**Background**

Wet benches and chemical laboratories carry acids, ammonia, peroxide and pure water in 1/4 inch fluoropolymer tube. Users need a small in-line two-way stopcock to shut off one line by hand. It hangs on its tubing, without a bracket. The maker is a plastic parts shop with a small clean room.

**Goals**

- Pass at least 3 L/min of water at 0.3 bar drop when fully open.
- Hold 3.45 bar gauge with liquid from 5 to 65 °C, open and shut, with no bubbles in a 60-second air test at room temperature.
- Turn with gloved fingers at no more than 0.5 N m, and stay where it is left.
- Show at a glance whether it is open or shut.
- Let the user change a tube by hand, with no tool except a tube cutter.

**Constraints**

- Tube: 6.35 mm outside, 4.0 mm inside, one at each end, in line.
- Liquids: hydrofluoric, hydrochloric, nitric and sulphuric acid, ammonia, hydrogen peroxide, pure water. They must pick up no metal. The outside gets splashed with the same liquids.
- Size: at most 80 mm long and 38 mm high, ready for the tubes. Lines lie side by side at 65 mm centres, and neighbouring valves must work freely.
- Knocks: 20 N sideways where a tube enters, at room temperature, without lasting bend. A 50 N upward pull on the handle must not take the valve apart.
- Volume: 5,000 a year.
- Cost: at most 20 euros to make, tooling included over three years. That pays for no more than two new moulds.
- Labour: one person assembles, so no valve may need individual fitting or adjusting.

**Design reasoning**

**What the liquids leave me**

Hydrofluoric acid rules out glass, and the ban on metal pick-up rules out steel in the liquid. Splashes reach the outside too, so I don't want a metal spring, pin or screw there either. Nitric acid and peroxide age polypropylene. That leaves fluoropolymers throughout. PFA can be injection moulded. PTFE does not melt-flow, so I cut it from rod, but it slides well. Both creep, and most of this design is about living with that.

The flow sets the hole. At 0.3 bar, one velocity head is √(2 × 30,000 / 1,000) = 7.7 m/s. Through 3.2 mm (8.0 mm²) that gives 3.7 L/min if a whole velocity head is lost. A 2.5 mm hole would give 2.3 L/min on the same basis, so I take 3.2 mm, straight through.

**A plug that seals without a spring**

A tapered plug is the classic answer, since it can be pushed in further as it wears. With a 1:10 taper and about 355 mm² of contact, keeping 0.5 MPa on the seat takes 0.5 × 355 × (0.05 + 0.08 for friction) = 23 N of steady push. A plastic spring would creep away, a metal one is out, and a gland nut has to be set on each valve. The labour limit rules that out.

So I use a cylindrical PTFE plug that is larger than its bore. The barrel is PFA, 16.8 mm outside and 10.00 mm inside. The stem is 10.16 mm, each fit size held to ±0.01, so the squeeze is 0.14 to 0.18 mm. With a modulus near 525 MPa for both, the thick-cylinder formula gives 0.016 × 525 / 3.1 = 2.7 MPa when new. Friction at 0.08 then asks 2.7 × 355 × 0.08 × 5 mm = 0.38 N m, and 0.43 at the tightest fit. A squeeze of 0.25 mm would need about 0.6 N m and miss the target.

Creep sets the lower end. Taking long-term hot moduli of 120 MPa for PFA and 80 MPa for PTFE, the loosest fit keeps about 0.5 MPa against 0.35 MPa in the line. Half the squeeze would leave about 0.2 MPa at its loosest, and leak.

The barrel is 13 mm high. The flow hole is countersunk to 4 mm so that no sharp edge wipes the ports, and 4.0 mm of unbroken contact remains above and below it. Turned by 90 degrees, about 4.5 mm of land lies between hole and port on each side. There is no stop or detent; friction holds the setting.

Pressure does not lift a cylindrical stem, but a hand can. The head's shoulder stops the plug downwards. Below the barrel a PTFE ring snaps over a 9.8 mm lip into a 9.0 mm groove. Its rib is bored 9.1 mm, so it catches 0.35 mm a side. A hollow in the tail, 6 mm wide and 3.5 mm deep, lets the wall bend in as the ring passes. End play is 0.25 mm.

**Turning it with wet gloves**

Gripping the 16 mm head alone would take 31 N on each side for 0.5 N m. A cross-bar pushed at two points 50 mm apart needs 10 N at each. The 65 mm line spacing limits its length; at 56 mm, two shut valves side by side keep 9 mm between their bars.

The bar is 6.1 mm PTFE rod. Where it leaves the head, 10 N × 17.6 mm / 22.3 mm³ gives 8 MPa, about half of yield at 15 MPa. A 5 mm bar would see 14 MPa. It is pressed through a 6.0 mm hole parallel to the flow hole, so bar along the tubes means open. Its axis is 15.5 mm above the tubes', which leaves 3.7 mm between bar and nuts.

**Holding a slippery tube**

A barb inside the 4.0 mm tube with a 0.8 mm wall would leave a 2.4 mm bore and about 2.1 L/min. So I grip the tube from outside, with a nut and a ferrule. A loose ferrule means either a third mould or 10,000 more turned pieces a year, and the cost aim rules out the first and speaks against the second. I mould the ferrule into the nut.

The tube slides into a 6.5 mm socket, whose floor lies 12 mm inside the arm's end. The arm's mouth is a cone, 8.4 mm wide and 15 degrees a side. The ferrule's 8.0 mm tip meets it finger tight. Another turn and a half drives the ferrule 1.9 mm further, closing it on the tube, and two small ridges bite. A pocket in the nut backs the arm's thin nose, and its floor then stops the nut, so nobody has to judge the torque. About 0.9 mm of cone is left at that point.

The thread is 7/16-20 UNF. Its root of about 9.5 mm leaves 1.5 mm of wall over the socket. A 3/8-24 thread has a root near 8.2 mm, less than the cone's mouth.

**Two moulds and a lathe**

The two moulds go to the body and the nut, where the threads and odd shapes are; one nut tool serves both ends. The body's mould splits through both arms, with two side cores for the passages. The outside threads form in the halves, and the barrel has 0.5 degree of draft. A round pad on the barrel's side takes the gate. PFA's shrinkage can vary by a percent, or 0.1 mm on the bore, which would swamp the fit. Bore and sockets are therefore cored small and cut to size after annealing.

The nut's threaded core unscrews while six ribs and six end notches keep the nut from turning in the cavity. The ridges stand only 0.125 mm proud, so they strip off the pin that forms the tube's hole.

Plug and ring are turned from PTFE rod. Both of the plug's cross holes are made in one set-up, which keeps the bar true to the flow. The handle is rod bought ground to size, cut off and tapered at its ends. I buy in only rod and PFA resin; there are no bought components.

**Putting it together**

Wash everything. Press the bar through the head and centre it. Chill the plug, press it into the barrel down to its shoulder, support the head and snap the ring on from below. Turn the plug a few times to bed it in, run both nuts on, and test with air, open and shut.

**Check against the brief**

- Flow: 3.7 L/min calculated against 3; to be tested with both nuts tight, since the ferrules squeeze the tubes narrower.
- 3.45 bar, 5 to 65 °C, no bubbles: missed, because after long hot service the nuts hold the tubes with almost no margin (see the tube change below). At the plug, the contact pressure exceeds the line's by calculation, even crept, but that sum is for a hot valve. PTFE shrinks more than PFA as it cools through about 19 °C, so the contact left at 5 °C after hot service must be worked out before release, and the fit changed if it falls below the line's pressure; then to be tested.
- Turning: 0.43 N m at the tightest fit, estimated; to be tested. Friction holds the setting.
- Open or shut at a glance: met, by the bar.
- Tube change by hand: to be tested, for the effort to reach the nut's stop and for whether a used ferrule lets a new tube in. The tube's hold falls short. Pressure pushes with 0.345 × 31.7 = 10.9 N. I estimate a grip near 49 N new, but perhaps only a quarter of that after long hot service. Those 12 N barely beat the pressure, and a tube that slips out sprays hot acid. Before release, the nut must be changed so that its grip stays well above that push as the plastic creeps, and be shown to hold a hot-aged tube. The ferrule's length, its ridges and how far it closes have to be worked out together, since a harder squeeze also narrows the tube and makes the nut stiffer to turn. The model doesn't have this change yet; it still shows the nut with the weak grip.
- Tube size and liquids: met; every piece is PFA or PTFE.
- Size: met, 71.0 mm long with the nuts finger tight and 33.25 mm high.
- 65 mm centres: met, with a 56 mm bar.
- 20 N sideways: to be tested, with the barrel held. At the neck beside the barrel the nominal stress is 20 × 27 / 83 = 6.5 MPa, under half of PFA's yield, but the corner there is sharp.
- 50 N pull: to be tested. I estimate that the ring holds about 70 N even if it keeps all the set from fitting. Stem friction adds about 77 N when new.
- Two moulds: met, one for the body and one for the nut.
- No individual fitting: not shown. It rests on holding ±0.01 mm on turned PTFE and cut PFA, which a trial batch has to prove.
- 5,000 a year: the processes suit it; capacity not checked.
- 20 euros: not costed.

Some weak spots remain. Nothing takes up wear or creep in the plug, so a valve that has run very hot must be leak-tested, and a plug that has been pushed out is replaced with its ring. One finger on one end of the bar at 0.5 N m brings it to about 16 MPa, above yield, and it can take a bend. That stays open: the bar must become thicker and its hole wider, which the model doesn't show yet. At 7 mm the same push gives about 10.6 MPa. Hot lines need support against tugs. The nut's 4.1 mm end wall may sink, and its threaded core ends in a ring of steel only 0.65 mm thick.

design.py (build123d, millimetres) builds the pieces and their assembly, and ends with product, the parts list, where each made piece names the folder of its shop programs. Its other words: bodies: what moves as one, the first standing still; joins: how the copies of a body hold; joints: a tree, each at 0 in the pose drawn; holds_by: the pair that keeps a setting, or hand, or load; stops: copies that meet at the end of a range; order: each copy with the way it comes from, and how far; show: about six seconds of the product at work; comes_out: pulls right out; yearly: how many are made in a year; spec: the ratings, loads, sizes and flows of such a product.

FILE: design.py
"""PFA two-way stopcock with a PTFE plug, for 1/4 inch tube."""
from math import radians, tan

from build123d import *


# Ports: compression fittings for 1/4 inch (6.35) tube, threads 7/16-20 UNF
TUBE_D = 6.35
THREAD_D, PITCH = 11.11, 1.27  # formed in the moulds and drawn plain
ORIFICE = 3.2
DRAFT = 0.5
LEAD_ANGLE = 20  # of the lead-ins on stem and ring


def rise(length):
    """Draft over a length."""
    return length * tan(radians(DRAFT))


def run(d1, d2, angle=LEAD_ANGLE):
    """Length of a cone between two diameters."""
    return (d1 - d2) / 2 / tan(radians(angle))


# Body
BARREL_D, BARREL_H, BARREL_EDGE = 16.8, 13, 0.3
BORE_D, BORE_CHAMFER = 10, 0.5
PAD_D, PAD_Y = 7, 8.5  # a round pad on each side; the rear one takes the gate
NECK_D, NECK_END = 9.5, 15
ARM_END, NOSE_L = 29.5, 2
THREAD_RUN = (THREAD_D - NECK_D) / 2
THREAD_FROM, THREAD_TO = NECK_END + THREAD_RUN, ARM_END - NOSE_L - THREAD_RUN
SOCKET_D, SOCKET_L = TUBE_D + 0.15, 12
CONE_D = 8.4  # mouth of the ferrule's seat
CONE_ANGLE = 15

# Plug
HEAD_D, HEAD_H, HEAD_EDGE = 16, 16, 0.5
SQUEEZE = 0.16
SEAL_TOLERANCE = 0.01  # each way, on stem and bore at 23 C
STEM_D = BORE_D + SQUEEZE
STEM_ROOT = 0.45
ORIFICE_MOUTH = 4  # countersunk, so that no sharp edge wipes the ports
LIP_D, GROOVE_D, GROOVE_W, TAIL_LEAD = 9.8, 9, 2, 1.3  # the ring snaps over the lip
TAIL_BORE, TAIL_DEPTH = 6, 3.5  # the tail's wall bends in while the ring passes
END_PLAY = 0.25
SHOULDER_Z = BARREL_H / 2
TOP_Z = SHOULDER_Z + HEAD_H

# Handle bar
BAR_D, BAR_L, BAR_Z = 6.1, 56, TOP_Z - 7
BAR_HOLE = BAR_D - 0.1  # a press fit
BAR_TIP_D, BAR_TAPER, BAR_EDGE = 4.8, 2.5, 0.5

# Retaining ring
RING_D, RING_H, RING_EDGE = 16, 4, 0.5
RIB_D, RIB_MOUTH, RECESS_D = 9.1, 9.6, 10.5
RIB_H = GROOVE_W - END_PLAY
AXIS_Z = RING_H + END_PLAY + BARREL_H / 2
LIP_H = RING_H - RIB_H

# Tube nut
NUT_D, NUT_L, NUT_WALL = 17.4, 17.5, 4.1
FLUTES, FLUTE_ROOT_D, FLUTE_R, NUT_RIB_R = 6, 14.8, 7, 1.5
COLLAR_D, COLLAR_L, RIB_SLOPE = 14.2, 1, 0.5
NOTCH_W, NOTCH_DEPTH = 1.5, 0.7
NUT_HOLE, NUT_LEAD = 6.7, 0.4
RIDGES, RIDGE_D, RIDGE_R, RIDGE_PITCH = 2, TUBE_D + 0.1, 0.25, 0.6  # inside the ferrule's tip, to bite the tube
FERRULE_D, FERRULE_TIP_D, FERRULE_ROOT = 8.3, 8, 0.1
POCKET_D, POCKET_L = NECK_D + 0.1, 1.5  # keeps the arm's nose from spreading; its floor stops the nut
TURNS_TIGHT, TURNS_OFF = 1.5, 8  # from finger tight, to the stop and to take a nut off
NUT_END = ARM_END + TURNS_TIGHT * PITCH + NUT_WALL
FERRULE_TIP = NUT_END - ARM_END + run(CONE_D, FERRULE_TIP_D, CONE_ANGLE)  # finger tight, it meets its seat
NUT_THREAD_TO = NUT_WALL + POCKET_L + THREAD_RUN
NUT_ANGLES = (0, 40)


def port(socket=SOCKET_D, throat=SOCKET_D):
    """The hollow of one arm: passage, tube socket and cone."""
    floor = ARM_END - SOCKET_L
    with BuildPart() as hollow:
        with BuildSketch():
            Polygon((0, 0), (ARM_END, 0), (ARM_END, CONE_D / 2),
                    (ARM_END - run(CONE_D, throat, CONE_ANGLE), throat / 2), (floor, socket / 2),
                    (floor, ORIFICE / 2 + rise(floor)), (0, ORIFICE / 2), align=None)
        revolve(axis=Axis.X)
    return hollow.part


def tube_hole():
    """The tube's way through a nut and its ferrule, past the ridges."""
    with BuildPart() as hollow:
        with BuildSketch(Plane.XZ):
            Polygon((0, 0), (NUT_HOLE / 2 + rise(FERRULE_TIP), 0), (NUT_HOLE / 2, FERRULE_TIP), (0, FERRULE_TIP),
                    align=None)
            with Locations([(RIDGE_D / 2 + RIDGE_R, FERRULE_TIP - RIDGE_R - n * RIDGE_PITCH) for n in range(RIDGES)]):
                Circle(RIDGE_R, mode=Mode.SUBTRACT)
        revolve(axis=Axis.Z)
    return hollow.part


def make_body():
    """Barrel and two threaded arms, about the point where their axes cross."""
    with BuildPart() as body:
        with BuildSketch():
            Circle(BARREL_D / 2)
        extrude(amount=BARREL_H / 2, both=True, taper=DRAFT)
        rims = body.edges().filter_by(GeomType.CIRCLE).group_by(Axis.Z)
        fillet(rims[0] + rims[-1], BARREL_EDGE)
        with BuildSketch():
            Polygon((0, 0), (ARM_END, 0), (ARM_END, NECK_D / 2), (ARM_END - NOSE_L, NECK_D / 2),
                    (THREAD_TO, THREAD_D / 2), (THREAD_FROM, THREAD_D / 2),
                    (NECK_END, NECK_D / 2), (0, NECK_D / 2), align=None)
            mirror(about=Plane.YZ)
        revolve(axis=Axis.X)
        with BuildSketch(Plane.XZ):
            Circle(PAD_D / 2)
        extrude(amount=PAD_Y, both=True)
        with PolarLocations(0, 2):
            add(port(), mode=Mode.SUBTRACT)
        with Locations((0, 0, SHOULDER_Z)):
            CounterSinkHole(BORE_D / 2, BORE_D / 2 + BORE_CHAMFER, counter_sink_angle=90)
    return body.part


def make_plug():
    """Head, sealing stem and hollow, grooved tail, about the flow hole, which lies along the bar."""
    tail, lip, stem = -AXIS_Z, LIP_H - AXIS_Z, -BARREL_H / 2
    with BuildPart() as plug:
        with BuildSketch(Plane.XZ) as section:
            Polygon((0, tail), (GROOVE_D / 2, tail), (LIP_D / 2, tail + TAIL_LEAD), (LIP_D / 2, lip),
                    (GROOVE_D / 2, lip), (GROOVE_D / 2, stem), (LIP_D / 2, stem),
                    (STEM_D / 2, stem + run(STEM_D, LIP_D)), (STEM_D / 2, SHOULDER_Z),
                    (HEAD_D / 2, SHOULDER_Z), (HEAD_D / 2, TOP_Z), (0, TOP_Z), align=None)
            fillet(section.vertices().group_by(Axis.X)[-1], HEAD_EDGE)
            fillet(section.vertices().sort_by_distance((STEM_D / 2, SHOULDER_Z))[0], STEM_ROOT)
        revolve(axis=Axis.Z)
        with BuildSketch(Plane.XY.offset(tail)):
            Circle(TAIL_BORE / 2)
        extrude(amount=TAIL_DEPTH, mode=Mode.SUBTRACT)
        with Locations(Plane.YZ.offset(STEM_D / 2), Plane.ZY.offset(STEM_D / 2)):
            CounterSinkHole(ORIFICE / 2, ORIFICE_MOUTH / 2, counter_sink_angle=90)
        with Locations(Plane.YZ * Pos(0, BAR_Z)):
            Hole(BAR_HOLE / 2)
    return plug.part


def make_handle_bar():
    """A plain rod; its tapered ends lead it into the head."""
    with BuildPart() as bar:
        with BuildSketch(Plane.XZ) as section:
            Polygon((0, 0), (BAR_D / 2, 0), (BAR_D / 2, BAR_L / 2 - BAR_TAPER), (BAR_TIP_D / 2, BAR_L / 2),
                    (0, BAR_L / 2), align=None)
            fillet(section.vertices().group_by(Axis.X)[1], BAR_EDGE)
            mirror(about=Plane.XZ)
        revolve(axis=Axis.Z)
    return bar.part


def make_retaining_ring():
    """Its rib snaps into the plug's groove, and its top meets the barrel if the plug is pulled."""
    with BuildPart() as ring:
        with BuildSketch(Plane.XZ) as section:
            Polygon((RECESS_D / 2, 0), (RING_D / 2, 0), (RING_D / 2, RING_H), (RIB_MOUTH / 2, RING_H),
                    (RIB_D / 2, RING_H - run(RIB_MOUTH, RIB_D)), (RIB_D / 2, LIP_H), (RECESS_D / 2, LIP_H), align=None)
            fillet(section.vertices().group_by(Axis.X)[-1], RING_EDGE)
        revolve(axis=Axis.Z)
    return ring.part


def make_nut():
    """Six ribs, a notched collar and a built-in ferrule; it stands on its end face."""
    with BuildPart() as nut:
        with BuildSketch() as grip:
            Circle(NUT_D / 2)
            with PolarLocations(FLUTE_ROOT_D / 2 + FLUTE_R, FLUTES, start_angle=180 / FLUTES):
                Circle(FLUTE_R, mode=Mode.SUBTRACT)
            fillet(grip.vertices(), NUT_RIB_R)
        extrude(amount=NUT_L)
        draft(nut.faces().filter_by(GeomType.CYLINDER), Plane.XY, DRAFT)
        with BuildSketch(Plane.XZ):
            Polygon((COLLAR_D / 2, NUT_L - COLLAR_L), (NUT_D / 2, NUT_L - COLLAR_L - RIB_SLOPE),
                    (NUT_D / 2, NUT_L), (COLLAR_D / 2 - rise(COLLAR_L), NUT_L), align=None)
        revolve(axis=Axis.Z, mode=Mode.SUBTRACT)
        with BuildSketch(Plane.XZ) as hollow:
            Polygon((0, FERRULE_TIP), (FERRULE_TIP_D / 2, FERRULE_TIP), (FERRULE_D / 2, NUT_WALL),
                    (POCKET_D / 2 - rise(POCKET_L), NUT_WALL), (POCKET_D / 2, NUT_WALL + POCKET_L),
                    (THREAD_D / 2, NUT_THREAD_TO), (THREAD_D / 2, NUT_L - NUT_LEAD),
                    (THREAD_D / 2 + NUT_LEAD, NUT_L), (0, NUT_L), align=None)
            fillet(hollow.vertices().sort_by_distance((FERRULE_D / 2, NUT_WALL))[0], FERRULE_ROOT)
        revolve(axis=Axis.Z, mode=Mode.SUBTRACT)
        add(tube_hole(), mode=Mode.SUBTRACT)
        with BuildSketch(Plane.XY.offset(NUT_L)):
            with PolarLocations(COLLAR_D / 2, FLUTES, start_angle=180 / FLUTES):
                Rectangle(NUT_D - THREAD_D, NOTCH_W)
        extrude(amount=-NOTCH_DEPTH, taper=DRAFT, mode=Mode.SUBTRACT)
    return nut.part


if __name__ == "__main__":
    nut = make_nut()
    assembly = Compound(children=[
        Location((0, 0, AXIS_Z)) * make_body(),  # Body-1
        Location((0, 0, AXIS_Z)) * make_plug(),  # Plug-1
        Location((0, 0, AXIS_Z + BAR_Z), (0, 90, 0)) * make_handle_bar(),  # Handle bar-1
        Location((0, 0, 0)) * make_retaining_ring(),  # Retaining ring-1
        Location((NUT_END, 0, AXIS_Z), (0, -90, NUT_ANGLES[0])) * nut,  # Nut-1
        Location((-NUT_END, 0, AXIS_Z), (0, 90, NUT_ANGLES[1])) * nut,  # Nut-2
    ])

ARM_THREADS = [{"male": True, "d": THREAD_D, "pitch": PITCH,
                "from": [side * THREAD_TO, 0, 0], "to": [side * THREAD_FROM, 0, 0]} for side in (1, -1)]
NUT_THREADS = [{"male": False, "d": THREAD_D, "pitch": PITCH, "from": [0, 0, NUT_L], "to": [0, 0, NUT_THREAD_TO]}]
PORTS = [("outlet nut", "Nut-1", 1), ("inlet nut", "Nut-2", -1)]
RATED_BAR = 3.45

product = {
    "name": "PFA two-way stopcock, 1/4 inch tube",
    "yearly": 5000,
    "pieces": {
        "Body": {"folder": "body", "material": "PFA", "finish": "clear", "threads": ARM_THREADS},
        "Plug": {"folder": "plug", "material": "PTFE", "finish": "white plastic"},
        "Handle bar": {"folder": "handle_bar", "material": "PTFE", "finish": "white plastic"},
        "Retaining ring": {"folder": "retaining_ring", "material": "PTFE", "finish": "white plastic"},
        "Nut": {"folder": "nut", "material": "PFA", "finish": "clear", "threads": NUT_THREADS},
    },
    # The ring is captive in its groove, but may slip round on the plug
    "bodies": {"body": ["Body-1"], "plug": ["Plug-1", "Handle bar-1", "Retaining ring-1"],
               **{name: [copy] for name, copy, side in PORTS}},
    "joins": [["Handle bar-1", "Plug-1", "press"], ["Retaining ring-1", "Plug-1", "snap"]],
    "joints": [
        # No stop or detent: the tight stem seals, and holds any setting
        {"name": "plug", "type": "hinge", "on": "body", "moves": "plug", "at": [0, 0, AXIS_Z], "axis": [0, 0, 1],
         "holds_by": ["Plug-1", "Body-1"]},
        # Past finger tight (0), the seat closes the ferrule on the tube; the ferrule is drawn relaxed
        *[{"name": name, "type": "screw", "on": "body", "moves": name, "at": [side * THREAD_TO, 0, AXIS_Z],
           "axis": [side, 0, 0], "pitch": PITCH, "range": [-360 * TURNS_TIGHT, 360 * TURNS_OFF], "comes_out": True}
          for name, copy, side in PORTS],
    ],
    # The arm's nose meets the floor of the nut's pocket before the ferrule reaches the end of its seat
    "stops": [{"joint": name, "at": -360 * TURNS_TIGHT, "between": [copy, "Body-1"]} for name, copy, side in PORTS],
    "order": [
        {"put": ["Body-1"]},
        {"group": "key", "steps": [{"put": ["Plug-1"]}, {"put": ["Handle bar-1"], "from": [1, 0, 0], "travel": 40}]},
        {"put": ["@key"], "from": [0, 0, 1], "travel": 20},
        {"put": ["Retaining ring-1"], "from": [0, 0, -1], "travel": 6},
        *[{"put": [copy], "from": [side, 0, 0], "travel": 14} for name, copy, side in PORTS],  # screwed on
    ],
    "show": [
        {"move": {"plug": 90}, "seconds": 1.2},  # shut
        {"move": {"outlet nut": 720}, "seconds": 1.5},  # the outlet's tube can be changed
        {"move": {"outlet nut": 0}, "seconds": 1.5},
        {"move": {"plug": 180}, "seconds": 1.8},  # open again
    ],
    "spec": {
        "size": [2 * NUT_END, None, AXIS_Z + TOP_Z],
        "bar": RATED_BAR,  # to 65 C only, falling to nothing at 121 C
        "range_c": [-18, 121],
        "wetted": ["Body-1", "Plug-1", "Nut-1", "Nut-2"],
        "meets": ["HF", "HCl", "HNO3", "H2SO4", "NH4OH", "H2O2", "pure water"],
        "mates": [["Body-1", "1/4 inch tube compression socket", [side * ARM_END, 0, AXIS_Z], [side, 0, 0]]
                  for name, copy, side in PORTS],
        # Either port may be the inlet
        "flows": [{"of": "acid", "bar": RATED_BAR, "in": [-THREAD_TO, 0, AXIS_Z], "out": [THREAD_TO, 0, AXIS_Z],
                   "open": {"plug": 0}, "shut": {"plug": 90}, "bore": ORIFICE}],
        "loads": [{"in": "Body-1", "bar": RATED_BAR}, {"joint": "plug", "newton_metres": 0.5}],
    },
}
